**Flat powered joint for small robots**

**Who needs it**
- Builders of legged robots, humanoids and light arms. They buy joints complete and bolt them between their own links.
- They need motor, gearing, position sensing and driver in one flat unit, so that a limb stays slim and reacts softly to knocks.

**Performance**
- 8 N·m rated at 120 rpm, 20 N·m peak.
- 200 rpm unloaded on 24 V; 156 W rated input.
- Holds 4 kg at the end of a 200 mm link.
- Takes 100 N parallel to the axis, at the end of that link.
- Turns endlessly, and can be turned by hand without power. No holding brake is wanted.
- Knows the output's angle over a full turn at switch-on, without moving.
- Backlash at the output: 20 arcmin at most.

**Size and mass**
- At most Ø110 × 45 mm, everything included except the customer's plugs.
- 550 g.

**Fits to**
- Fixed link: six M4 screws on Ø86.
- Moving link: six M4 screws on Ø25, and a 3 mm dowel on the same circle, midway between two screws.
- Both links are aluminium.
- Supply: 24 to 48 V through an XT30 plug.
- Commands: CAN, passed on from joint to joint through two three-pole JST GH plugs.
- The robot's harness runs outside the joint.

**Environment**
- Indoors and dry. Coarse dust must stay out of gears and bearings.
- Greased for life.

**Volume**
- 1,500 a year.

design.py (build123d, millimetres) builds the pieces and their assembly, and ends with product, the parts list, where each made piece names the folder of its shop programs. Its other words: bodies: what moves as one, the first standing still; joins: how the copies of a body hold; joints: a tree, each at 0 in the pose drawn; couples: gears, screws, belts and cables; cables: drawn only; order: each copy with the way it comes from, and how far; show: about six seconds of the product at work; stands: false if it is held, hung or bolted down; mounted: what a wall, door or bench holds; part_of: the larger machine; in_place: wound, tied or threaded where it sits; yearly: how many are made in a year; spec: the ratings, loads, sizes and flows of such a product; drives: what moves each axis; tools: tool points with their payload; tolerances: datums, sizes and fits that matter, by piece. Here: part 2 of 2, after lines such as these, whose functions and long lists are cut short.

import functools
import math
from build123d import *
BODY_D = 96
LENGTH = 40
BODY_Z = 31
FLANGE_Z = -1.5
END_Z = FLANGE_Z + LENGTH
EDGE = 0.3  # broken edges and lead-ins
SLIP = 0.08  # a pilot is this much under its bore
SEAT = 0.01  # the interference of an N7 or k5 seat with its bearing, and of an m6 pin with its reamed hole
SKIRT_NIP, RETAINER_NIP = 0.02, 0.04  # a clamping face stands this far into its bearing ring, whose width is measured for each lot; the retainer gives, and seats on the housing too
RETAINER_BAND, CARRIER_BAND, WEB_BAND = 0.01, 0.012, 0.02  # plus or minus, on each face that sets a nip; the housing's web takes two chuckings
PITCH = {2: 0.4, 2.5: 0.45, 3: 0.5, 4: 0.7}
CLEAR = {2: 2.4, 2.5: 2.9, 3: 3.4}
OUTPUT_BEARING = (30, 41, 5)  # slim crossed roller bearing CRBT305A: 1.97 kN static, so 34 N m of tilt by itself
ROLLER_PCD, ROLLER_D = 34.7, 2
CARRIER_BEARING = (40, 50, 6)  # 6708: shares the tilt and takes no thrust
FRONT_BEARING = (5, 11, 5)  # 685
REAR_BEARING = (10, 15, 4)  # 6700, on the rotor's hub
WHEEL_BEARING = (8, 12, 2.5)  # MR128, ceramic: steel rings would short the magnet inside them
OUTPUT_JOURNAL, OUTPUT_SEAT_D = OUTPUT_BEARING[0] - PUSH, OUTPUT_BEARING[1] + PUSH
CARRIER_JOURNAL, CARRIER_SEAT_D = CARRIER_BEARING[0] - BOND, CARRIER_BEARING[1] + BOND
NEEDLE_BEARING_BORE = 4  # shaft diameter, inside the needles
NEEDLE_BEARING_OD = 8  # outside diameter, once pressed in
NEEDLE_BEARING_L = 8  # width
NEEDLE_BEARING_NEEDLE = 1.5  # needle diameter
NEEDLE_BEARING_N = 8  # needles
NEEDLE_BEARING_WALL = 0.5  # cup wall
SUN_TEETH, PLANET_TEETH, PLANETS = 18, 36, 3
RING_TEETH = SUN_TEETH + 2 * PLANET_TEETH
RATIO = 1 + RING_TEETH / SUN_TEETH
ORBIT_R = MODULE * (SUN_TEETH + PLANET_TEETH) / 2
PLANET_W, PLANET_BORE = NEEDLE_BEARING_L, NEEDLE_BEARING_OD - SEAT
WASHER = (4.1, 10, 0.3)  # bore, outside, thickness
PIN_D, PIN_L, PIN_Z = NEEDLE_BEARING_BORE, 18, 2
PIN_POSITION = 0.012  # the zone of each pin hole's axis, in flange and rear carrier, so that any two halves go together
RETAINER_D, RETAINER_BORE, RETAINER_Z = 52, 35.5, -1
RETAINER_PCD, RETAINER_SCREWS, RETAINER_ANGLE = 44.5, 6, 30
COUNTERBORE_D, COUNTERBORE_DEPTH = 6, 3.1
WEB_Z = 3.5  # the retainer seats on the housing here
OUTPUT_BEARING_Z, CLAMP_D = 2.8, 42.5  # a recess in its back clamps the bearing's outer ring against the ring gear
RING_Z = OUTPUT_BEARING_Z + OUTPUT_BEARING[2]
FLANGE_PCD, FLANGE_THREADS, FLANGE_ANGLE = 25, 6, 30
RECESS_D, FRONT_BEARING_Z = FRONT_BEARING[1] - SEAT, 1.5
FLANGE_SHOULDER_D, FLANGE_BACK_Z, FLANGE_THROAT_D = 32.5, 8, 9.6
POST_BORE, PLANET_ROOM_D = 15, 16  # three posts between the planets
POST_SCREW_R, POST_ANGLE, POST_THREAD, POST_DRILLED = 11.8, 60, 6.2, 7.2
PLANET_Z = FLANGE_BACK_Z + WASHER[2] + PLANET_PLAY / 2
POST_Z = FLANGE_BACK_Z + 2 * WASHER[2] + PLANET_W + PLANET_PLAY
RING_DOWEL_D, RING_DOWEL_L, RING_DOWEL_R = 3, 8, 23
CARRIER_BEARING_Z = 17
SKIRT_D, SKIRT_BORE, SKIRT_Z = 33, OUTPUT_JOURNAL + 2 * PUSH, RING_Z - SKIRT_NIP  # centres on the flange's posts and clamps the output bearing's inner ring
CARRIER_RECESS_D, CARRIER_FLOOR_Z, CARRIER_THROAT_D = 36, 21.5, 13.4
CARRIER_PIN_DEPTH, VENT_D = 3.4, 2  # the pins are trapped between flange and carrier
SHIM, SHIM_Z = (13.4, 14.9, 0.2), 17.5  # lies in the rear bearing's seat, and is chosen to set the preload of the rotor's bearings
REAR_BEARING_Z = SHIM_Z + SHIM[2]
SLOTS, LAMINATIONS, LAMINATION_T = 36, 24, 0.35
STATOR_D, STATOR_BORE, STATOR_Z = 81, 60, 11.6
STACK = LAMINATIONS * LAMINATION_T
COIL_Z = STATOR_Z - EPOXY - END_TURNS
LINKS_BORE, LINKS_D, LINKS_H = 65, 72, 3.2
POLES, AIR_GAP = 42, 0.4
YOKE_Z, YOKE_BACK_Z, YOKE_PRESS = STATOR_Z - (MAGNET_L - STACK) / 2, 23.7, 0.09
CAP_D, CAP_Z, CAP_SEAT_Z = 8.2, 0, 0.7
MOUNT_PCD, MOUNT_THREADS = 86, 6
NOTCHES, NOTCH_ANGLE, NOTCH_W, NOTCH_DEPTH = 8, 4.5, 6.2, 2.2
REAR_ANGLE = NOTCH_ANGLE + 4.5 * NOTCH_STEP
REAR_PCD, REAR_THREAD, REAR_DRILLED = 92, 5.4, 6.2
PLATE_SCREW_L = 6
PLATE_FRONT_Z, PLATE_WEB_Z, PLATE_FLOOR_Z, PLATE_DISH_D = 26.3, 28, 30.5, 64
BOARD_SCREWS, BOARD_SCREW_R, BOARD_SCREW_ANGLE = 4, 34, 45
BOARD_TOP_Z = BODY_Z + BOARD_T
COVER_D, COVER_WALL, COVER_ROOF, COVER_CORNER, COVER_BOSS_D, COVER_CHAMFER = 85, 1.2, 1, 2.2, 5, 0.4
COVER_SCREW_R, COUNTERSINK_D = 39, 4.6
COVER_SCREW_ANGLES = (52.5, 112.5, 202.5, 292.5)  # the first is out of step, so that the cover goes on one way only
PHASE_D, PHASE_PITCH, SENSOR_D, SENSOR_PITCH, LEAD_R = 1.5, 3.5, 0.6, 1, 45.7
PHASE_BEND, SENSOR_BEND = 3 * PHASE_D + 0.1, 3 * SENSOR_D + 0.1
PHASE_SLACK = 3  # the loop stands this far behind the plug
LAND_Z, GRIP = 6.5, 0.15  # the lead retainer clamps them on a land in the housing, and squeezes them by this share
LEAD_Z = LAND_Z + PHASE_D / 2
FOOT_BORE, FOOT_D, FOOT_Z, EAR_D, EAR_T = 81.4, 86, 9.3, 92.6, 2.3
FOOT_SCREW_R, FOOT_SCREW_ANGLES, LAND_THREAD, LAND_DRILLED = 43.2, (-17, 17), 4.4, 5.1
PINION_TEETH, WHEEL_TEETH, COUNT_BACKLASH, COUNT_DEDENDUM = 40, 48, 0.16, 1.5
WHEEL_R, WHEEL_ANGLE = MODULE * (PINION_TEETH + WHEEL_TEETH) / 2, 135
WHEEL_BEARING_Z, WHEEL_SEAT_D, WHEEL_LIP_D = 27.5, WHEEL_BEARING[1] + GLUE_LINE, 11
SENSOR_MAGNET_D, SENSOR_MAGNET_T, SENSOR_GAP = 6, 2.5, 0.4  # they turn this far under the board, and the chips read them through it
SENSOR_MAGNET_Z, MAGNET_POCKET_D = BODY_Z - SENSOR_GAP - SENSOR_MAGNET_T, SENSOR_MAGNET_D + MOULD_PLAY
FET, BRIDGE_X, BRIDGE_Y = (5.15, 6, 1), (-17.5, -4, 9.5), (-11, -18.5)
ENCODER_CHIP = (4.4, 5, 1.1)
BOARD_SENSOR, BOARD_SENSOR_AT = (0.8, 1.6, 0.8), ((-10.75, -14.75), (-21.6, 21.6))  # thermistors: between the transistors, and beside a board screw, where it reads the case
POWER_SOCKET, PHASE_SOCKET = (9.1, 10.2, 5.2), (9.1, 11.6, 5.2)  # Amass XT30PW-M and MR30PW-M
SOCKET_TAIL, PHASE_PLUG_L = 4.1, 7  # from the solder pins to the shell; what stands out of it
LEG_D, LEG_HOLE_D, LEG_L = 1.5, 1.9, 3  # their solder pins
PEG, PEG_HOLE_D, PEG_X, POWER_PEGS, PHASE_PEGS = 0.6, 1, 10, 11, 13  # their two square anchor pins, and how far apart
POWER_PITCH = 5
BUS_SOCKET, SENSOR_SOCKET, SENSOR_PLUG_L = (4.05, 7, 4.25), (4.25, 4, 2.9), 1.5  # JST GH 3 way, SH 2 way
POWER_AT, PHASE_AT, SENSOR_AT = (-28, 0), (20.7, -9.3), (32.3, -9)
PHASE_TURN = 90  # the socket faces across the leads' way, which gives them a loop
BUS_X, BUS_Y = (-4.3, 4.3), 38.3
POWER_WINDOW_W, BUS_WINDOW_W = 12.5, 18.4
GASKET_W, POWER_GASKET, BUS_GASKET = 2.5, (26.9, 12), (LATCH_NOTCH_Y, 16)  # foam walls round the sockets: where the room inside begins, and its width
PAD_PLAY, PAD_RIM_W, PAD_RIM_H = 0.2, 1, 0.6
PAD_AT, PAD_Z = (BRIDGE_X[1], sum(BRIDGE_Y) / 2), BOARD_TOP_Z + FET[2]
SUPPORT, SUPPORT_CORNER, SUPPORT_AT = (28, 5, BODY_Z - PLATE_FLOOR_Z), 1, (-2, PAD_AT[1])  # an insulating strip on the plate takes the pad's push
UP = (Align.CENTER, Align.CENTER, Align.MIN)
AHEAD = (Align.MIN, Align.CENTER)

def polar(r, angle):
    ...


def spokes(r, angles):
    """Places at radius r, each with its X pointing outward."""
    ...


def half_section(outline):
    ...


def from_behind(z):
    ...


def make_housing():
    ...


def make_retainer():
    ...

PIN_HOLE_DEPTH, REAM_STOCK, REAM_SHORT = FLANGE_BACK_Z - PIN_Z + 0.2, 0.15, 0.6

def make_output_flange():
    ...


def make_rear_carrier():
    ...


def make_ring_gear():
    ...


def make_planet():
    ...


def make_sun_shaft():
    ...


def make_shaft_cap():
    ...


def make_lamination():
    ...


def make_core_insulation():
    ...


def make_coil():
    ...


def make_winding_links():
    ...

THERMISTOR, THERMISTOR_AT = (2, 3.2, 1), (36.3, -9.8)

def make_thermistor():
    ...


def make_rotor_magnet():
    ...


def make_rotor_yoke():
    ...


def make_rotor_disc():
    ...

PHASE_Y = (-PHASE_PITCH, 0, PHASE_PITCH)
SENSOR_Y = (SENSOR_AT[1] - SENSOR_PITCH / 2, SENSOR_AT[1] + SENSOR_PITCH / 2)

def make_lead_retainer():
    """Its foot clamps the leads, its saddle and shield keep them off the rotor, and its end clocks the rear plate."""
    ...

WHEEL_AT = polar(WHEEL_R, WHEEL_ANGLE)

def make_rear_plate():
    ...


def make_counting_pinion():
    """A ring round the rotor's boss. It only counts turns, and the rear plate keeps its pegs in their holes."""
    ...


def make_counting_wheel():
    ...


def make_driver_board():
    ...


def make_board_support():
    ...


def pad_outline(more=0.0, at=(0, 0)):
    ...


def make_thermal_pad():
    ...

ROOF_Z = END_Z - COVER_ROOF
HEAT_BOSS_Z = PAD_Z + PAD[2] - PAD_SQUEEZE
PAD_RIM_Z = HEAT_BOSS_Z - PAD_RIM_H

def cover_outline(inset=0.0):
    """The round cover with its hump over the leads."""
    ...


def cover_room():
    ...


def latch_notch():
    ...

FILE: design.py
def make_cover():
    with BuildPart() as cover:
        extrude(Plane.XY.offset(BODY_Z) * cover_outline(), END_Z - BODY_Z, dir=(0, 0, 1))
        chamfer(cover.edges().group_by(Axis.Z)[-1], COVER_CHAMFER)
        with Locations((0, 0, PLATE_FLOOR_Z)):
            Cylinder((COVER_D - SLIP) / 2, BODY_Z - PLATE_FLOOR_Z, align=UP)
        extrude(cover_room(), ROOF_Z, dir=(0, 0, 1), mode=Mode.SUBTRACT)
        # a boss takes the transistors' heat; its rim keeps the pad in place
        extrude(Plane.XY.offset(PAD_RIM_Z) * pad_outline(PAD_PLAY + PAD_RIM_W, PAD_AT), ROOF_Z - PAD_RIM_Z)
        extrude(pad_outline(PAD_PLAY, PAD_AT), HEAT_BOSS_Z, mode=Mode.SUBTRACT)
        with BuildSketch():
            for angle, width in ((180, POWER_WINDOW_W), (90, BUS_WINDOW_W)):
                with PolarLocations(BOARD_SCREW_R, 1, angle):
                    Rectangle(BODY_D, width, align=AHEAD)
        extrude(amount=ROOF_Z, mode=Mode.SUBTRACT)
        extrude(latch_notch(), END_Z, mode=Mode.SUBTRACT)
        with Locations((0, 0, END_Z)), Locations(spokes(COVER_SCREW_R, COVER_SCREW_ANGLES)):
            CounterSinkHole(CLEAR[2] / 2, COUNTERSINK_D / 2, counter_sink_angle=90)
    return cover.part


# ---------------------------------------------------------------- bought parts
def make_inner_ring(bore, outside, width):
    section = (outside - bore) / 2
    with BuildPart() as ring:
        revolve(half_section([(bore, 0, 0.15), (bore + 0.6 * section, 0), (bore + 0.6 * section, width), (bore, width, 0.15)]), Axis.Z)
        with Locations((0, 0, width / 2)):
            Torus((bore + outside) / 4, 0.28 * section, mode=Mode.SUBTRACT)
    return ring.part


def make_outer_ring(bore, outside, width, shielded=True):
    """With its balls, and its two shields if it has any."""
    section = (outside - bore) / 2
    lip, shield = outside - 0.6 * section, bore + 0.6 * section + 0.2
    shields = [(lip, width - 0.15), (shield, width - 0.15), (shield, width - 0.35), (lip, width - 0.35), (lip, 0.35), (shield, 0.35), (shield, 0.15), (lip, 0.15)]
    with BuildPart() as ring:
        revolve(half_section([(outside, 0, 0.2), (outside, width, 0.2), (lip, width), *(shields if shielded else []), (lip, 0)]), Axis.Z)
        with Locations((0, 0, width / 2)), PolarLocations((bore + outside) / 4, round(0.8 * (bore + outside) / section + 3)):
            Sphere(0.275 * section, rotation=(0, 0, 180))
    return ring.part


ROLLER_GAP, ROLLER_DIAGONAL, ROLLER_Z = 0.5, ROLLER_D * math.sqrt(2), OUTPUT_BEARING[2] / 2


def make_roller_outer_ring():
    """The V is the rollers' track."""
    (_, outside, width), lip, half = OUTPUT_BEARING, ROLLER_PCD + ROLLER_GAP, ROLLER_DIAGONAL / 2
    with BuildPart() as ring:
        revolve(half_section([(lip, 0), (outside, 0, 0.2), (outside, width, 0.2), (lip, width), (lip, ROLLER_Z + half), (lip + ROLLER_DIAGONAL, ROLLER_Z), (lip, ROLLER_Z - half)]), Axis.Z)
    return ring.part


def make_roller_inner_ring():
    (bore, _, width), lip, half = OUTPUT_BEARING, ROLLER_PCD - ROLLER_GAP, ROLLER_DIAGONAL / 2
    ridge = [(lip, ROLLER_Z - half), (ROLLER_PCD, ROLLER_Z - half), (ROLLER_PCD + ROLLER_DIAGONAL, ROLLER_Z), (ROLLER_PCD, ROLLER_Z + half), (lip, ROLLER_Z + half)]
    with BuildPart() as ring:
        revolve(half_section([(bore, 0, 0.2), (lip, 0), *ridge, (lip, width), (bore, width, 0.2)]), Axis.Z)
    return ring.part


def make_needle_bearing_cup():
    with BuildPart() as cup:
        Cylinder(NEEDLE_BEARING_OD / 2, NEEDLE_BEARING_L)
        fillet(cup.edges().filter_by(GeomType.CIRCLE), 0.8 * NEEDLE_BEARING_WALL)  # drawn and rolled over
        Cylinder(NEEDLE_BEARING_OD / 2 - NEEDLE_BEARING_WALL, NEEDLE_BEARING_L - 2 * NEEDLE_BEARING_WALL, mode=Mode.SUBTRACT)
        Cylinder(NEEDLE_BEARING_BORE / 2 + 0.2 * NEEDLE_BEARING_NEEDLE, NEEDLE_BEARING_L, mode=Mode.SUBTRACT)  # the lips keep the cage in
    return Pos(0, 0, NEEDLE_BEARING_L / 2) * cup.part


def make_needle_bearing_needles():
    middle, room = (NEEDLE_BEARING_BORE + NEEDLE_BEARING_NEEDLE) / 2, NEEDLE_BEARING_L - 2 * NEEDLE_BEARING_WALL
    with BuildPart() as needles:
        Cylinder(middle + 0.25 * NEEDLE_BEARING_NEEDLE, room - 0.2)  # the cage
        Cylinder(middle - 0.2 * NEEDLE_BEARING_NEEDLE, room, mode=Mode.SUBTRACT)
        with PolarLocations(middle, NEEDLE_BEARING_N):
            Cylinder(NEEDLE_BEARING_NEEDLE / 2 - 0.01, room - 0.4 * NEEDLE_BEARING_NEEDLE - 0.6)
    return Pos(0, 0, NEEDLE_BEARING_L / 2) * needles.part


def make_washer(bore, outside, thickness):
    with BuildPart() as washer:
        Cylinder(outside / 2, thickness, align=UP)
        Hole(bore / 2)
    return washer.part


def make_pin(d, length, lead=EDGE):
    with BuildPart() as pin:
        revolve(half_section([(0, 0), (d, 0, lead), (d, length, lead), (0, length)]), Axis.Z)
    return pin.part


def make_screw(d, length, head, key=0.0):
    """head: its outline above the bearing face; key: across the socket's flats, none for a cross recess."""
    top = head[-1][1]
    with BuildPart() as screw:
        revolve(half_section([(0, -length), (d, -length, 0.12 * d), *head, (0, top)]), Axis.Z)
        with BuildSketch(Plane.XY.offset(top)):
            if key:
                RegularPolygon(key / 2, 6, major_radius=False)
            else:
                Rectangle(d, d / 4)
                Rectangle(d / 4, d)
        extrude(amount=-0.5 * (key or d) - 0.1, mode=Mode.SUBTRACT)
    return screw.part


SOCKET_HEAD_M3 = [(3, 0), (5.5, 0), (5.5, 3, EDGE), (4, 3)]  # ISO 4762
BUTTON_HEAD_M3 = [(3, 0), (5.7, 0), (5.7, 0.25), (5.2, 0.7), (4.2, 1.25), (2.8, 1.65)]  # ISO 7380
BUTTON_HEAD_M2_5 = [(2.5, 0), (4.7, 0), (4.7, 0.25), (4.3, 0.65), (3.5, 1.15), (2.3, 1.5)]  # ISO 7380
PAN_HEAD_M2 = [(2, 0), (4, 0), (4, 0.7), (3.4, 1.25), (2.4, 1.6)]  # ISO 7045
SMALL_PAN_HEAD_M2 = [(2, 0), (3.5, 0), (3.5, 0.6), (3, 1.05), (2.2, 1.3)]  # JIS B 1111; stays inside the rim's notches
SUNK_HEAD_M2 = [(2, -1.24), (4.48, 0)]  # ISO 10642
SUNK = (COUNTERSINK_D - SUNK_HEAD_M2[1][0]) / 2  # how far that head lies below its face


def make_chip(size):
    with BuildPart() as chip:
        Box(*size, align=UP)
        chamfer(chip.edges().group_by(Axis.Z)[-1], 0.1)
    return chip.part


def keyed_outline(size, wall):
    """A connector's section, wall inside its shell; two cut corners key it."""
    with BuildSketch() as section:
        with Locations((0, size[2] / 2)):
            Rectangle(size[1] - 2 * wall, size[2] - 2 * wall)
        chamfer(section.vertices().group_by(Axis.X)[0], (size[2] - 2 * wall) / 4)
    return section.sketch


def make_socket_gasket(back, room):
    """A foam wall between board and roof, round sockets that face +X; its ends meet the cover's wall. Drawn as squeezed."""
    with BuildPart() as gasket:
        with BuildSketch():
            with Locations((back - GASKET_W, 0)):
                Rectangle(BODY_D, room + 2 * GASKET_W, align=AHEAD)
            with Locations((back, 0)):
                Rectangle(BODY_D, room, align=AHEAD, mode=Mode.SUBTRACT)
            Circle(COVER_D / 2 - COVER_WALL - SLIP, mode=Mode.INTERSECT)
        extrude(amount=ROOF_Z - BOARD_TOP_Z)
    return gasket.part


SHELL_WALL, SHELL_BACK = 0.5, 1.5


def make_socket(size, start, contacts, pitch, contact_d, pegs=0):
    """A board socket that begins at x = start, with its mouth toward +X; one with pegs is soldered through the board."""
    with BuildPart() as socket:
        with Locations((start, 0)):
            Box(*size, align=(*AHEAD, Align.MIN))
        if pegs:
            with GridLocations(0, pitch, 1, contacts):
                with Locations((0, 0, -LEG_L)):
                    Cylinder(LEG_D / 2, LEG_L + size[2] / 2, align=UP)
                with Locations((-LEG_D / 2 - 0.1, 0, size[2] / 2)):
                    Box(start + LEG_D, LEG_D + 0.2, LEG_D, align=(*AHEAD, Align.CENTER))
            with Locations((PEG_X, 0, -LEG_L)), GridLocations(0, pegs, 1, 2):
                Box(PEG, PEG, LEG_L + size[2] / 2, align=UP)
            with Locations((PEG_X, 0, size[2] / 2)):
                Box(3 * PEG, pegs + PEG, size[2] / 2)
        extrude(Plane.YZ.offset(start + SHELL_BACK) * keyed_outline(size, SHELL_WALL), size[0], dir=(1, 0, 0), mode=Mode.SUBTRACT)
        with BuildSketch(Plane.YZ.offset(start + SHELL_BACK)):
            with Locations((0, size[2] / 2)), GridLocations(pitch, 0, contacts, 1):
                Circle(contact_d / 2)
        extrude(amount=0.7 * (size[0] - SHELL_BACK))
    return socket.part


def make_plug(size, start, contacts, pitch, contact_d, length):
    """The plug for that socket, pushed home; its grip stands out by length."""
    with BuildPart() as plug:
        extrude(Plane.YZ.offset(start + SHELL_BACK) * keyed_outline(size, SHELL_WALL), size[0] - SHELL_BACK, dir=(1, 0, 0))
        extrude(Plane.YZ.offset(start + size[0]) * keyed_outline(size, 0.1), length, dir=(1, 0, 0))
        with BuildSketch(Plane.YZ.offset(start + SHELL_BACK)):
            with Locations((0, size[2] / 2)), GridLocations(pitch, 0, contacts, 1):
                Circle(contact_d / 2)
        extrude(amount=0.8 * (size[0] - SHELL_BACK), mode=Mode.SUBTRACT)
    return plug.part


POWER = (POWER_SOCKET, SOCKET_TAIL, 2, POWER_PITCH, 2)
PHASE = (PHASE_SOCKET, SOCKET_TAIL, 3, PHASE_PITCH, 1.5)
BUS = (BUS_SOCKET, -1.6, 3, 1.25, 0.4)
SENSOR = (SENSOR_SOCKET, -1.65, 2, SENSOR_PITCH, 0.4)

# ---------------------------------------------------------------- assembly
UNIT = Location((0, 0, BODY_D / 2), (-90, 0, 0))  # the axis lies level, the flange toward -y
REAR = UNIT * Rot(0, 0, REAR_ANGLE)
ON_BOARD = REAR * Pos(0, 0, BOARD_TOP_Z)
PINION_TURN = REAR_ANGLE + WHEEL_ANGLE  # the wheel's bearing, seen from the pinion's first tooth
WHEEL_TURN = PINION_TURN + 180 + 180 / WHEEL_TEETH + PINION_TURN * PINION_TEETH / WHEEL_TEETH - REAR_ANGLE
PHASE_PLACE = ON_BOARD * Location(PHASE_AT, PHASE_TURN)


def circle_of(frame, r, count, start, z, turn=0):
    """Places round the axis; turn = 180 points a screw rearward."""
    return [frame * Rot(0, 0, start + k * 360 / count) * Location((r, 0, z), (turn, 0, 0)) for k in range(count)]


def at_depth(z):
    return UNIT * Pos(0, 0, z)


if __name__ == "__main__":
    lamination, coil, magnet, planet = make_lamination(), make_coil(), make_rotor_magnet(), make_planet()
    cup, needles, washer = make_needle_bearing_cup(), make_needle_bearing_needles(), make_washer(*WASHER)
    pin, sensor_magnet, foot_screw = make_pin(PIN_D + SEAT, PIN_L), make_pin(SENSOR_MAGNET_D, SENSOR_MAGNET_T, 0.15), make_screw(2.5, 6, BUTTON_HEAD_M2_5, 1.5)
    retainer_screw, carrier_screw = make_screw(3, 12, SOCKET_HEAD_M3, 2.5), make_screw(3, 10, BUTTON_HEAD_M3, 2)
    plate_screw, board_screw, cover_screw = make_screw(2, PLATE_SCREW_L, SMALL_PAN_HEAD_M2), make_screw(2, 5, PAN_HEAD_M2), make_screw(2, 12, SUNK_HEAD_M2, 1.3)
    fet, encoder, bus_socket = make_chip(FET), make_chip(ENCODER_CHIP), make_socket(*BUS)
    board_sensor = make_chip(BOARD_SENSOR)
    orbit = circle_of(UNIT, ORBIT_R, PLANETS, 0, PLANET_Z)
    assembly = Compound(children=[
        UNIT * make_housing(),  # Housing-1
        UNIT * make_retainer(),  # Retainer-1
        *[p * retainer_screw for p in circle_of(UNIT, RETAINER_PCD / 2, RETAINER_SCREWS, RETAINER_ANGLE, RETAINER_Z + COUNTERBORE_DEPTH, 180)],  # Retainer screw
        UNIT * make_ring_gear(),  # Ring gear-1
        UNIT * Pos(RING_DOWEL_R, 0, WEB_Z + 0.2) * make_pin(RING_DOWEL_D + SEAT, RING_DOWEL_L),  # Ring dowel-1
        UNIT * make_output_flange(),  # Output flange-1
        UNIT * make_rear_carrier(),  # Rear carrier-1
        *[p * carrier_screw for p in circle_of(UNIT, POST_SCREW_R, PLANETS, POST_ANGLE, CARRIER_FLOOR_Z)],  # Carrier screw
        at_depth(OUTPUT_BEARING_Z) * make_roller_outer_ring(),  # Output bearing outer ring-1
        at_depth(OUTPUT_BEARING_Z) * make_roller_inner_ring(),  # Output bearing inner ring-1
        at_depth(CARRIER_BEARING_Z) * make_outer_ring(*CARRIER_BEARING),  # Carrier bearing outer ring-1
        at_depth(CARRIER_BEARING_Z) * make_inner_ring(*CARRIER_BEARING),  # Carrier bearing inner ring-1
        *[p * pin for p in circle_of(UNIT, ORBIT_R, PLANETS, 0, PIN_Z)],  # Planet pin
        *[p * Rot(0, 0, 180 / PLANET_TEETH) * planet for p in orbit],  # Planet
        *[p * cup for p in orbit],  # Needle bearing cup
        *[p * needles for p in orbit],  # Needle bearing needles
        *[p * washer for z in (FLANGE_BACK_Z, POST_Z - WASHER[2]) for p in circle_of(UNIT, ORBIT_R, PLANETS, 0, z)],  # Thrust washer
        UNIT * make_sun_shaft(),  # Sun shaft-1
        at_depth(FRONT_BEARING_Z) * make_outer_ring(*FRONT_BEARING),  # Front bearing outer ring-1
        at_depth(FRONT_BEARING_Z) * make_inner_ring(*FRONT_BEARING),  # Front bearing inner ring-1
        at_depth(REAR_BEARING_Z) * make_outer_ring(*REAR_BEARING),  # Rear bearing outer ring-1
        at_depth(REAR_BEARING_Z) * make_inner_ring(*REAR_BEARING),  # Rear bearing inner ring-1
        at_depth(SHIM_Z) * make_washer(*SHIM),  # Preload shim-1
        UNIT * make_shaft_cap(),  # Shaft cap-1
        UNIT * from_behind(CAP_SEAT_Z) * make_screw(3, 5, BUTTON_HEAD_M3, 2),  # Shaft screw-1
        UNIT * make_rotor_disc(),  # Rotor disc-1
        at_depth(SENSOR_MAGNET_Z - SUNK) * make_screw(2, 6, SUNK_HEAD_M2, 1.3),  # Hub screw-1
        UNIT * make_rotor_yoke(),  # Rotor yoke-1
        *[p * magnet for p in circle_of(UNIT, 0, POLES, 0, YOKE_Z)],  # Rotor magnet
        *[at_depth(STATOR_Z + k * LAMINATION_T) * lamination for k in range(LAMINATIONS)],  # Stator lamination
        UNIT * make_core_insulation(),  # Core insulation-1
        *[p * coil for p in circle_of(UNIT, 0, SLOTS, 0, STATOR_Z + STACK / 2)],  # Stator coil
        UNIT * make_winding_links(),  # Winding links-1
        REAR * Pos(*THERMISTOR_AT, COIL_Z) * make_thermistor(),  # Thermistor-1
        REAR * make_lead_retainer(),  # Lead retainer-1
        *[REAR * p * Pos(0, 0, LAND_Z + EAR_T) * foot_screw for p in spokes(FOOT_SCREW_R, FOOT_SCREW_ANGLES)],  # Foot screw
        REAR * make_rear_plate(),  # Rear plate-1
        *[p * plate_screw for p in circle_of(UNIT, REAR_PCD / 2, NOTCHES, NOTCH_ANGLE, BODY_Z - NOTCH_DEPTH)],  # Plate screw
        UNIT * make_counting_pinion(),  # Counting pinion-1
        REAR * Pos(*WHEEL_AT) * Rot(0, 0, WHEEL_TURN) * make_counting_wheel(),  # Counting wheel-1
        REAR * Pos(*WHEEL_AT, WHEEL_BEARING_Z) * make_outer_ring(*WHEEL_BEARING, shielded=False),  # Wheel bearing outer ring-1
        REAR * Pos(*WHEEL_AT, WHEEL_BEARING_Z) * make_inner_ring(*WHEEL_BEARING),  # Wheel bearing inner ring-1
        *[REAR * Pos(*at, SENSOR_MAGNET_Z) * sensor_magnet for at in ((0, 0), WHEEL_AT)],  # Encoder magnet
        REAR * Pos(*SUPPORT_AT, PLATE_FLOOR_Z) * make_board_support(),  # Board support-1
        REAR * Pos(0, 0, BODY_Z) * make_driver_board(),  # Driver board-1
        *[p * board_screw for p in circle_of(REAR, BOARD_SCREW_R, BOARD_SCREWS, BOARD_SCREW_ANGLE, BOARD_TOP_Z)],  # Board screw
        *[ON_BOARD * Pos(*at) * encoder for at in ((0, 0), WHEEL_AT)],  # Encoder chip
        *[ON_BOARD * Pos(x, y) * fet for x in BRIDGE_X for y in BRIDGE_Y],  # MOSFET
        *[ON_BOARD * Pos(*at) * board_sensor for at in BOARD_SENSOR_AT],  # Board thermistor
        ON_BOARD * Pos(*POWER_AT) * Rot(0, 0, 180) * make_socket(*POWER, POWER_PEGS),  # Power socket-1
        *[ON_BOARD * Pos(x, BUS_Y) * Rot(0, 0, 90) * bus_socket for x in BUS_X],  # Bus socket
        PHASE_PLACE * make_socket(*PHASE, PHASE_PEGS),  # Phase socket-1
        PHASE_PLACE * make_plug(*PHASE, PHASE_PLUG_L),  # Phase plug-1
        ON_BOARD * Pos(*SENSOR_AT) * make_socket(*SENSOR),  # Thermistor socket-1
        ON_BOARD * Pos(*SENSOR_AT) * make_plug(*SENSOR, SENSOR_PLUG_L),  # Thermistor plug-1
        ON_BOARD * Rot(0, 0, 180) * make_socket_gasket(*POWER_GASKET),  # Power gasket-1
        ON_BOARD * Rot(0, 0, 90) * make_socket_gasket(*BUS_GASKET),  # Bus gasket-1
        REAR * Pos(*PAD_AT, PAD_Z) * make_thermal_pad(),  # Thermal pad-1
        REAR * make_cover(),  # Cover-1
        *[REAR * p * Pos(0, 0, END_Z - SUNK) * cover_screw for p in spokes(COVER_SCREW_R, COVER_SCREW_ANGLES)],  # Cover screw
    ])


# ---------------------------------------------------------------- product
def place(frame, x, y, z):
    return [round(v, 3) for v in (frame * Pos(x, y, z)).position]


def heading(frame, x, y, z):
    return [round(v, 4) for v in (frame * Pos(x, y, z)).position - frame.position]


def copies(name, count, first=1):
    return [f"{name}-{k}" for k in range(first, first + count)]


def rings(name):
    return [f"{name} outer ring-1", f"{name} inner ring-1"]


def bearing(name, number, size, grams, kind="shielded", material="bearing steel", finish="ground steel"):
    sold = {"bought": f"{kind} ball bearing {number}, {size[0]} x {size[1]} x {size[2]}", "material": material, "finish": finish}
    return {f"{name} outer ring": {**sold, "grams": round(0.62 * grams, 2)}, f"{name} inner ring": {**sold, "grams": round(0.38 * grams, 2)}}


OUTWARD, INWARD, REARWARD, FORWARD, ACROSS, ACROSS_BACK = (1, 0, 0), (-1, 0, 0), (0, 0, 1), (0, 0, -1), (0, 1, 0), (0, -1, 0)


def cable(d, colour, way):
    return {"d": d, "finish": colour, "through": [["frame", place(REAR, *point), heading(REAR, *direction)] for point, direction in way]}


def along_wall(d, bend, y, top):
    """Under the lead retainer's foot, back along the wall, and inward at depth top."""
    x, z = math.sqrt(LEAD_R**2 - y**2), LAND_Z + d / 2
    return [((x - bend, y, z), OUTWARD), ((x, y, z + bend), REARWARD), ((x, y, top - bend), REARWARD), ((x - bend, y, top), INWARD)]


def phase_lead(k, colour):
    """From the links to the board, and there in a loop that is long enough to draw the plug."""
    y, z, apart = PHASE_Y[k], BOARD_TOP_Z + PHASE_SOCKET[2] / 2, PHASE_D + 0.05
    plug_x, plug_y = PHASE_AT[0] - y, PHASE_AT[1] + SOCKET_TAIL + PHASE_SOCKET[0] + PHASE_PLUG_L
    leg_x, loop_y = PHASE_AT[0] + PHASE_PITCH + 2 * PHASE_BEND + k * apart, plug_y + PHASE_SLACK
    wall = along_wall(PHASE_D, PHASE_BEND, y, z)
    turn, loop = math.sqrt(LEAD_R**2 - y**2) - PHASE_BEND - leg_x, (leg_x - plug_x) / 2
    return cable(PHASE_D, colour, [((math.sqrt(LINKS_D**2 / 4 - y**2), y, LEAD_Z), OUTWARD), *wall, ((leg_x, y + turn, z), ACROSS), ((leg_x, loop_y, z), ACROSS),
                                   ((plug_x + loop, loop_y + loop, z), INWARD), ((plug_x, loop_y, z), ACROSS_BACK), ((plug_x, plug_y, z), ACROSS_BACK)])


def sensor_lead(y):
    """From the thermistor to its plug, with an arch of slack under the cover's roof."""
    x, plug_x = THERMISTOR_AT[0], SENSOR_AT[0] + SENSOR[1] + SENSOR_SOCKET[0] + SENSOR_PLUG_L
    return cable(SENSOR_D, "white plastic", [((x, y, COIL_Z - THERMISTOR[2]), FORWARD), ((x + SENSOR_BEND, y, LAND_Z + SENSOR_D / 2), OUTWARD),
                                             *along_wall(SENSOR_D, SENSOR_BEND, y, ROOF_Z - 2 * SENSOR_D), ((plug_x, y, BOARD_TOP_Z + SENSOR_SOCKET[2] / 2), INWARD)])


def on_face(d, z):
    """A point of a turned face, clear of its holes and slots."""
    return place(Rot(0, 0, POST_ANGLE), d / 2, 0, z)


def carrier_tolerances(journal_d, journal_z, hole_z, clamp_z):
    """Datum A is the face where the carrier's halves meet. B is the half's bearing seat, which is turned in one chucking with its spigot."""
    seat, clamp = on_face(POST_BORE + 2, POST_Z), on_face((SKIRT_BORE + SKIRT_D) / 2, clamp_z)
    holes = [{"at": place(hole, 0, 0, 0), "d": PIN_D, "size": "H7", "position": PIN_POSITION, "ra": 0.8} for hole in circle_of(Location(), ORBIT_R, PLANETS, 0, hole_z)]
    return {"general": "ISO 2768-mK", "datums": [seat, on_face(journal_d, journal_z)], "features": [*holes, *[{"at": face, "place": CARRIER_BAND} for face in (seat, clamp)]]}


def outer_clamp_tolerances(face_d, face_z, band):
    """The face where retainer and housing meet, and the piece's other face that sets the nip of the output bearing's outer ring."""
    return {"general": "ISO 2768-mK", "features": [{"at": face, "place": band} for face in (on_face(RETAINER_PCD, WEB_Z), on_face(face_d, face_z))]}


def put(what, side, travel=30):
    return {"put": [what] if isinstance(what, str) else what, "from": side, "travel": travel}


FRONT, BACK = [0, -1, 0], [0, 1, 0]
AXIS = {"at": place(UNIT, 0, 0, 0), "axis": BACK}
LINK_END = place(UNIT, 200, 0, FLANGE_Z)
ORBIT = [place(UNIT, *polar(ORBIT_R, k * 360 / PLANETS), PLANET_Z + PLANET_W / 2) for k in range(PLANETS)]
SHEETS, COILS, MAGNETS = copies("Stator lamination", LAMINATIONS), copies("Stator coil", SLOTS), copies("Rotor magnet", POLES)
SOLDERED = [*copies("MOSFET", 6), *copies("Board thermistor", 2), *copies("Encoder chip", 2), "Power socket-1", *copies("Bus socket", 2), "Phase socket-1", "Thermistor socket-1"]
FOOT_SCREWS, COVER_SCREWS = len(FOOT_SCREW_ANGLES), len(COVER_SCREW_ANGLES)
THREADED = [("Retainer screw", RETAINER_SCREWS, "Ring gear-1"), ("Carrier screw", PLANETS, "Output flange-1"), ("Shaft screw", 1, "Sun shaft-1"), ("Hub screw", 1, "Sun shaft-1"),
            ("Foot screw", FOOT_SCREWS, "Housing-1"), ("Plate screw", NOTCHES, "Housing-1"), ("Board screw", BOARD_SCREWS, "Rear plate-1"), ("Cover screw", COVER_SCREWS, "Rear plate-1")]
NEEDLE_SOLD = "drawn cup needle bearing HK0408, 4 x 8 x 8"
ROLLERS_SOLD = {"bought": "slim crossed roller bearing CRBT305A, 30 x 41 x 5, 1.97 kN", "material": "bearing steel", "finish": "ground steel"}
BLACK, STAINLESS = "black anodised aluminium", "stainless steel"

product = {
    "name": "Pancake robot joint actuator",
    "yearly": 1500,
    "pieces": {
        "Housing": {"folder": "housing", "material": "aluminium 6061-T6", "finish": BLACK},
        "Retainer": {"folder": "retainer", "material": "aluminium 6061-T6", "finish": "bright aluminium"},
        "Output flange": {"folder": "output_flange", "material": "aluminium 7075-T6", "finish": "bright aluminium"},
        "Rear carrier": {"folder": "rear_carrier", "material": "aluminium 7075-T6", "finish": "aluminium"},
        "Ring gear": {"folder": "ring_gear", "material": "alloy steel 42CrMo4", "finish": "steel"},
        "Planet": {"folder": "planet", "material": "case-hardening steel 16MnCr5", "finish": "steel"},
        "Sun shaft": {"folder": "sun_shaft", "material": "case-hardening steel 16MnCr5", "finish": "steel"},
        "Shaft cap": {"folder": "shaft_cap", "material": "stainless steel 303", "finish": STAINLESS},
        "Rotor disc": {"folder": "rotor_disc", "material": "aluminium 7075-T6", "finish": "aluminium"},
        "Rotor yoke": {"folder": "rotor_yoke", "material": "mild steel S235", "finish": "blackened steel"},
        "Stator lamination": {"folder": "stator_lamination", "material": "electrical steel M270-35A", "finish": "steel"},
        "Lead retainer": {"folder": "lead_retainer", "material": "PA6", "finish": "black plastic"},
        "Rear plate": {"folder": "rear_plate", "material": "aluminium 6061-T6", "finish": BLACK},
        "Counting pinion": {"folder": "counting_pinion", "material": "PA6", "finish": "white plastic"},
        "Counting wheel": {"folder": "counting_wheel", "material": "PBT-GF30", "finish": "white plastic"},
        "Driver board": {"folder": "driver_board", "material": "FR4", "finish": "green"},
        "Board support": {"folder": "board_support", "material": "PC", "finish": "black plastic"},  # self-adhesive insulating film
        "Thermal pad": {"folder": "thermal_pad", "material": "silicone", "finish": "light blue rubber"},  # soft, ceramic-filled gap filler
        "Cover": {"folder": "cover", "material": "aluminium 6061-T6", "finish": BLACK},
        "Output bearing outer ring": {**ROLLERS_SOLD, "grams": 12},
        "Output bearing inner ring": {**ROLLERS_SOLD, "grams": 8.7},
        **bearing("Carrier bearing", "6708-ZZ C3", CARRIER_BEARING, 23),
        **bearing("Front bearing", "685-ZZ", FRONT_BEARING, 1.9),
        **bearing("Rear bearing", "6700-ZZ C3", REAR_BEARING, 1.9),
        **bearing("Wheel bearing", "MR128", WHEEL_BEARING, 0.6, "open ceramic", "zirconia ceramic", "white plastic"),
        "Needle bearing cup": {"bought": NEEDLE_SOLD, "material": "case-hardened sheet steel", "finish": "bright steel", "grams": 0.88},
        "Needle bearing needles": {"bought": NEEDLE_SOLD, "material": "bearing steel 100Cr6 needles in a steel cage", "finish": "bright steel", "grams": 0.72},
        "Planet pin": {"bought": "hardened dowel pin 4 m6 x 18, steel, ISO 8734", "material": "hardened steel, 60 HRC", "finish": "ground steel", "grams": 1.77},
        "Ring dowel": {"bought": "hardened dowel pin 3 m6 x 8, steel, ISO 8734", "material": "hardened steel, 60 HRC", "finish": "ground steel", "grams": 0.44},
        "Thrust washer": {"bought": "hardened thrust washer 4 x 10 x 0.3", "material": "hardened steel", "finish": "steel", "grams": 0.15},

        "Preload shim": {"bought": "shim ring 13.4 x 14.9 x 0.2, steel", "material": "steel strip, cold rolled", "finish": "steel", "grams": 0.05},
        "Rotor magnet": {"bought": "arc magnet N45SH, R40.9 x 1.6 x 9, 7 degrees", "material": "neodymium", "finish": "nickel", "grams": 0.55},
        "Encoder magnet": {"bought": "disc magnet N45SH, 6 x 2.5, magnetised across", "material": "neodymium", "finish": "nickel", "grams": 0.53},
        "Stator coil": {"bought": "enamelled copper wire 2 x 0.53, class 200, 13 turns", "material": "copper", "finish": "copper", "grams": 1.45},
        "Winding links": {"bought": "enamelled copper wire 2 x 0.53 in glass sleeving, series links and star point", "material": "copper", "finish": "copper", "grams": 3},
        "Core insulation": {"bought": "epoxy resin, slot insulation 0.2 thick", "material": "resin", "finish": "green plastic", "grams": 1.8},
        "Thermistor": {"bought": "NTC thermistor bead 10k", "material": "epoxy", "finish": "black plastic", "grams": 0.05},
        "MOSFET": {"bought": "MOSFET BSC040N10NS5, 100 V, 4 milliohm", "material": "epoxy", "finish": "black plastic", "grams": 0.1},
        "Board thermistor": {"bought": "NTC thermistor chip 10k, 1.6 x 0.8", "material": "ceramic", "finish": "black plastic", "grams": 0.01},
        "Encoder chip": {"bought": "magnetic encoder chip AS5047D, 14 bit", "material": "epoxy", "finish": "black plastic", "grams": 0.06},
        "Power socket": {"bought": "board connector XT30PW-M, 15 A, 30 A peak", "material": "nylon", "finish": "yellow plastic", "grams": 1.2},
        "Bus socket": {"bought": "board connector JST GH SM03B-GHS-TB, CAN", "material": "nylon", "finish": "white plastic", "grams": 0.15},
        "Phase socket": {"bought": "board connector MR30PW-M, 15 A, 30 A peak", "material": "nylon", "finish": "yellow plastic", "grams": 1.5},
        "Phase plug": {"bought": "cable plug MR30-FB, 15 A, 30 A peak", "material": "nylon", "finish": "yellow plastic", "grams": 1.3},
        "Thermistor socket": {"bought": "board connector JST SH SM02B-SRSS-TB", "material": "nylon", "finish": "white plastic", "grams": 0.06},
        "Thermistor plug": {"bought": "cable plug JST SHR-02V-S", "material": "nylon", "finish": "white plastic", "grams": 0.03},
        "Power gasket": {"bought": "die-cut gasket, self-adhesive EPDM foam 7 thick, squeezed to 5.5", "material": "EPDM foam", "finish": "black rubber", "grams": 0.12},
        "Bus gasket": {"bought": "die-cut gasket, self-adhesive EPDM foam 7 thick, squeezed to 5.5", "material": "EPDM foam", "finish": "black rubber", "grams": 0.08},
        "Retainer screw": {"bought": "ISO4762 M3x12", "finish": STAINLESS},
        "Carrier screw": {"bought": "ISO7380 M3x10"},
        "Shaft screw": {"bought": "ISO7380 M3x5", "finish": STAINLESS},
        "Hub screw": {"bought": "ISO10642 M2x6", "finish": STAINLESS},  # A4, which leaves the field of the magnet over it alone
        "Foot screw": {"bought": "ISO7380 M2.5x6"},
        "Plate screw": {"bought": "pan head screw M2 x 6, cross recess, JIS B 1111", "material": "steel", "finish": "blackened steel", "grams": 0.2,
                        "threads": [{"male": True, "d": 2, "pitch": PITCH[2], "from": [0, 0, 0], "to": [0, 0, -PLATE_SCREW_L]}]},
        "Board screw": {"bought": "ISO7045 M2x5"},
        "Cover screw": {"bought": "ISO10642 M2x12", "finish": "blackened steel"},
    },
    "bodies": {
        "frame": ["Housing-1"],
        "output": ["Output flange-1", "Rear carrier-1", *copies("Carrier screw", PLANETS), *copies("Planet pin", PLANETS), *copies("Thrust washer", 2 * PLANETS), *copies("Needle bearing needles", PLANETS),
                   "Output bearing inner ring-1", "Carrier bearing inner ring-1", "Front bearing outer ring-1", "Rear bearing outer ring-1", "Preload shim-1"],
        "rotor": ["Sun shaft-1", "Rotor disc-1", "Rotor yoke-1", *MAGNETS, "Front bearing inner ring-1", "Rear bearing inner ring-1", "Hub screw-1", "Shaft cap-1", "Shaft screw-1",
                  "Counting pinion-1", "Encoder magnet-1"],
        **{f"planet {k}": [f"Planet-{k}", f"Needle bearing cup-{k}"] for k in range(1, PLANETS + 1)},
        "counter": ["Counting wheel-1", "Wheel bearing inner ring-1", "Encoder magnet-2"],
    },
    "joins": [
        ["Ring dowel-1", "Housing-1", "press"],
        ["Ring gear-1", "Housing-1", "press"],
        # a medium retaining compound, which sets with the carrier standing in the output bearing, and follows the aluminium as it warms
        ["Carrier bearing outer ring-1", "Housing-1", "glue"],
        ["Carrier bearing inner ring-1", "Rear carrier-1", "glue"],
        ["Front bearing outer ring-1", "Output flange-1", "press"],
        ["Rear bearing inner ring-1", "Rotor disc-1", "press"],
        *[[pin, piece, "press"] for pin in copies("Planet pin", PLANETS) for piece in ("Output flange-1", "Rear carrier-1")],
        *[[f"Needle bearing cup-{k}", f"Planet-{k}", "press"] for k in range(1, PLANETS + 1)],
        *[[screw, piece, "glue"] for name, count, piece in THREADED for screw in copies(name, count)],
        # both are pressed with high-strength retaining compound, which also fills the play round the square
        ["Rotor disc-1", "Sun shaft-1", "press"],
        ["Rotor yoke-1", "Rotor disc-1", "press"],
        *[[magnet, piece, "glue"] for magnet in MAGNETS for piece in ("Rotor yoke-1", "Rotor disc-1")],
        *[[sheet, "Housing-1", "glue"] for sheet in SHEETS],
        *[[a, b, "glue"] for a, b in zip(SHEETS, SHEETS[1:])],
        *[["Core insulation-1", sheet, "glue"] for sheet in (SHEETS[0], SHEETS[-1])],  # epoxy powder, fused onto the whole stack
        *[[coil, "Core insulation-1", "glue"] for coil in COILS],  # varnish
        *[["Winding links-1", coil, "solder"] for coil in COILS],
        ["Thermistor-1", COILS[19], "glue"],
        ["Lead retainer-1", "Housing-1", "glue"],
        ["Wheel bearing outer ring-1", "Rear plate-1", "glue"],
        ["Counting wheel-1", "Wheel bearing inner ring-1", "glue"],
        ["Counting pinion-1", "Rotor disc-1", "glue"],
        ["Encoder magnet-1", "Rotor disc-1", "glue"],  # epoxy; this magnet and the poles sit in the same piece
        ["Board support-1", "Rear plate-1", "glue"],
        ["Encoder magnet-2", "Counting wheel-1", "glue"],
        *[[part, "Driver board-1", "solder"] for part in SOLDERED],
        *[[gasket, "Driver board-1", "glue"] for gasket in ("Power gasket-1", "Bus gasket-1")],
        # the plugs hold by the grip of their contacts and come off by hand
        ["Phase plug-1", "Phase socket-1", "press"],
        ["Thermistor plug-1", "Thermistor socket-1", "press"],
    ],
    "tolerances": {
        "Output flange": carrier_tolerances(OUTPUT_JOURNAL, OUTPUT_BEARING_Z + OUTPUT_BEARING[2] / 2, FLANGE_BACK_Z - PIN_HOLE_DEPTH / 2, OUTPUT_BEARING_Z),
        "Rear carrier": carrier_tolerances(CARRIER_JOURNAL, CARRIER_BEARING_Z + CARRIER_BEARING[2] / 2, POST_Z + CARRIER_PIN_DEPTH / 2, SKIRT_Z),
        "Housing": outer_clamp_tolerances(RETAINER_PCD, RING_Z, WEB_BAND),
        "Retainer": outer_clamp_tolerances((RETAINER_BORE + CLAMP_D) / 2, OUTPUT_BEARING_Z + RETAINER_NIP, RETAINER_BAND),
    },
    "joints": [
        {"name": "output", "type": "hinge", "on": "frame", "moves": "output", **AXIS},
        {"name": "rotor", "type": "hinge", "on": "output", "moves": "rotor", **AXIS},
        *[{"name": f"planet {k}", "type": "hinge", "on": "output", "moves": f"planet {k}", "at": at, "axis": BACK} for k, at in enumerate(ORBIT, 1)],
        {"name": "counter", "type": "hinge", "on": "frame", "moves": "counter", "at": place(REAR, *WHEEL_AT, WHEEL_BEARING_Z), "axis": BACK},
    ],
    "couples": [
        *[{"follows": f"planet {k}", "drive": "output", "ratio": -RING_TEETH / PLANET_TEETH, "between": [f"Planet-{k}", "Ring gear-1"]} for k in range(1, PLANETS + 1)],
        {"follows": "rotor", "drive": "planet 1", "ratio": -PLANET_TEETH / SUN_TEETH, "between": ["Sun shaft-1", "Planet-1"]},
        # the rotor's hinge is measured from the output, so the pinion turns 6 / 5 of it against the frame
        {"follows": "counter", "drive": "rotor", "ratio": -PINION_TEETH / WHEEL_TEETH * RATIO / (RATIO - 1), "between": ["Counting wheel-1", "Counting pinion-1"]},
    ],
    "drives": [{"joint": "output", "by": ["Stator lamination-1", "Rotor magnet-1"], "rated": 8, "peak": 20, "speed": 1200, "brake": False}],
    "tools": [{"on": "Output flange-1", "at": LINK_END, "payload_kg": 4}],
    # Rails: 24 to 48 V from the robot at the XT30 socket, 6.5 A rated and 18 A peak, behind a 20 A fuse, for the three half bridges;
    #   10 V, 0.3 A from the step-down converter, for the gate drivers; 3.3 V, 0.1 A from the regulator, for controller, encoders and CAN.
    # Motor: half bridges U, V, W -> MR30 socket and plug -> three 18 AWG PTFE leads -> winding links.
    # Winding thermistor: controller's analogue input -> JST SH socket and plug -> two 30 AWG leads.
    # Rotor and output encoders: chips on the board, over their magnets, on SPI; no cable. Commands: CAN, in and on at the two JST GH sockets.
    # Board thermistors: one between the transistors, one beside a board screw, where it reads the case.
    #   The controller lowers the current as any thermistor warms, and holds the case's to 50 degrees.
    # The lead retainer's foot clamps all five leads on the housing, and takes the pull of unplugging.
    # No brake and no fan. The robot's stop button cuts the supply ahead of the XT30 socket.
    "cables": [
        *[phase_lead(k, colour) for k, colour in enumerate(("red plastic", "yellow plastic", "blue plastic"))],
        *[sensor_lead(y) for y in SENSOR_Y],
    ],
    "order": [
        {"put": ["Housing-1"]},
        put("Ring dowel-1", FRONT),
        put("Ring gear-1", BACK),
        {"group": "stator", "steps": [{"put": [SHEETS[0]]}, *[put(sheet, BACK, 5) for sheet in SHEETS[1:]], {"put": ["Core insulation-1"], "in_place": "poured"},
                                      *[{"put": [wire], "in_place": "wound"} for wire in (*COILS, "Winding links-1")], put("Thermistor-1", FRONT, 10)]},
        put("@stator", BACK),
        put("Lead retainer-1", BACK),
        put(copies("Foot screw", FOOT_SCREWS), BACK),
        put(rings("Output bearing"), FRONT),
        put("Retainer-1", FRONT),
        put(copies("Retainer screw", RETAINER_SCREWS), FRONT),
        {"group": "flange", "steps": [{"put": ["Output flange-1"]}, put(rings("Front bearing"), FRONT), put(copies("Planet pin", PLANETS), BACK)]},
        put("@flange", FRONT),
        # Lubrication: 1.5 g of synthetic EP gear grease, NLGI 2, for life. It is packed into rollers, needles and the ring's teeth,
        #   and spread on washers, planets and sun as each goes in. The carrier bearing's shields keep it from the motor.
        put(copies("Thrust washer", PLANETS), BACK),
        *[step for k in range(1, PLANETS + 1) for step in (
            {"group": f"planet {k}", "steps": [{"put": [f"Planet-{k}"]}, put([f"Needle bearing cup-{k}", f"Needle bearing needles-{k}"], BACK, 15)]}, put(f"@planet {k}", BACK))],
        put(copies("Thrust washer", PLANETS, PLANETS + 1), BACK),
        {"group": "carrier", "steps": [{"put": ["Rear carrier-1"]}, put(rings("Carrier bearing"), FRONT)]},
        put("@carrier", BACK),
        put(copies("Carrier screw", PLANETS), BACK),
        put("Preload shim-1", BACK),
        {"group": "rotor", "steps": [{"put": ["Rotor disc-1"]}, put("Rotor yoke-1", FRONT), put(MAGNETS, FRONT), put("Sun shaft-1", FRONT), put("Hub screw-1", BACK),
                                     put(rings("Rear bearing"), FRONT), put("Counting pinion-1", BACK), put("Encoder magnet-1", BACK)]},
        # A rod of 5, screwed into the shaft's nose, runs ahead through the front bearing. It lets the rotor down against the magnets' pull,
        #   turns the sun into mesh, and pushes the rotor out again for service.
        put("@rotor", BACK, 40),
        put("Shaft cap-1", FRONT),
        put("Shaft screw-1", FRONT),
        {"group": "plate", "steps": [{"put": ["Rear plate-1"]}, put(rings("Wheel bearing"), FRONT), put("Counting wheel-1", FRONT), put("Encoder magnet-2", BACK), put("Board support-1", BACK)]},
        put("@plate", BACK),
        put(copies("Plate screw", NOTCHES), BACK),
        {"group": "driver", "steps": [{"put": ["Driver board-1"]}, put(SOLDERED, BACK, 10), put(["Power gasket-1", "Bus gasket-1"], BACK, 10)]},
        put("@driver", BACK),
        put(copies("Board screw", BOARD_SCREWS), BACK),
        put("Phase plug-1", heading(REAR, *ACROSS), PHASE_SOCKET[0]),
        put("Thermistor plug-1", heading(REAR, *OUTWARD), SENSOR_SOCKET[0]),
        put("Thermal pad-1", BACK),
        put("Cover-1", BACK),
        put(copies("Cover screw", COVER_SCREWS), BACK),
    ],
    "show": [{"move": {"output": 90}, "seconds": 1.2}, {"move": {"output": -60}, "seconds": 1.5}, {"move": {"output": 360}, "seconds": 3.3, "steady": True}],
    "stands": False,
    "mounted": ["Housing-1"],
    "part_of": "robot limb",
    "spec": {"size": [BODY_D, LENGTH, BODY_D], "grams": 550, "volts": 24, "watts": 156,
             "mates": [["Housing-1", "M4"], ["Housing-1", f"PCD {MOUNT_PCD}"], ["Output flange-1", "M4"], ["Output flange-1", f"PCD {FLANGE_PCD}"]],
             # the peak torque, and the same moment across the axis, from the link's end
             "loads": [{"joint": "output", "newton_metres": 20}, {"on": "Output flange-1", "newtons": 100, "way": FRONT, "at": LINK_END}]},
}
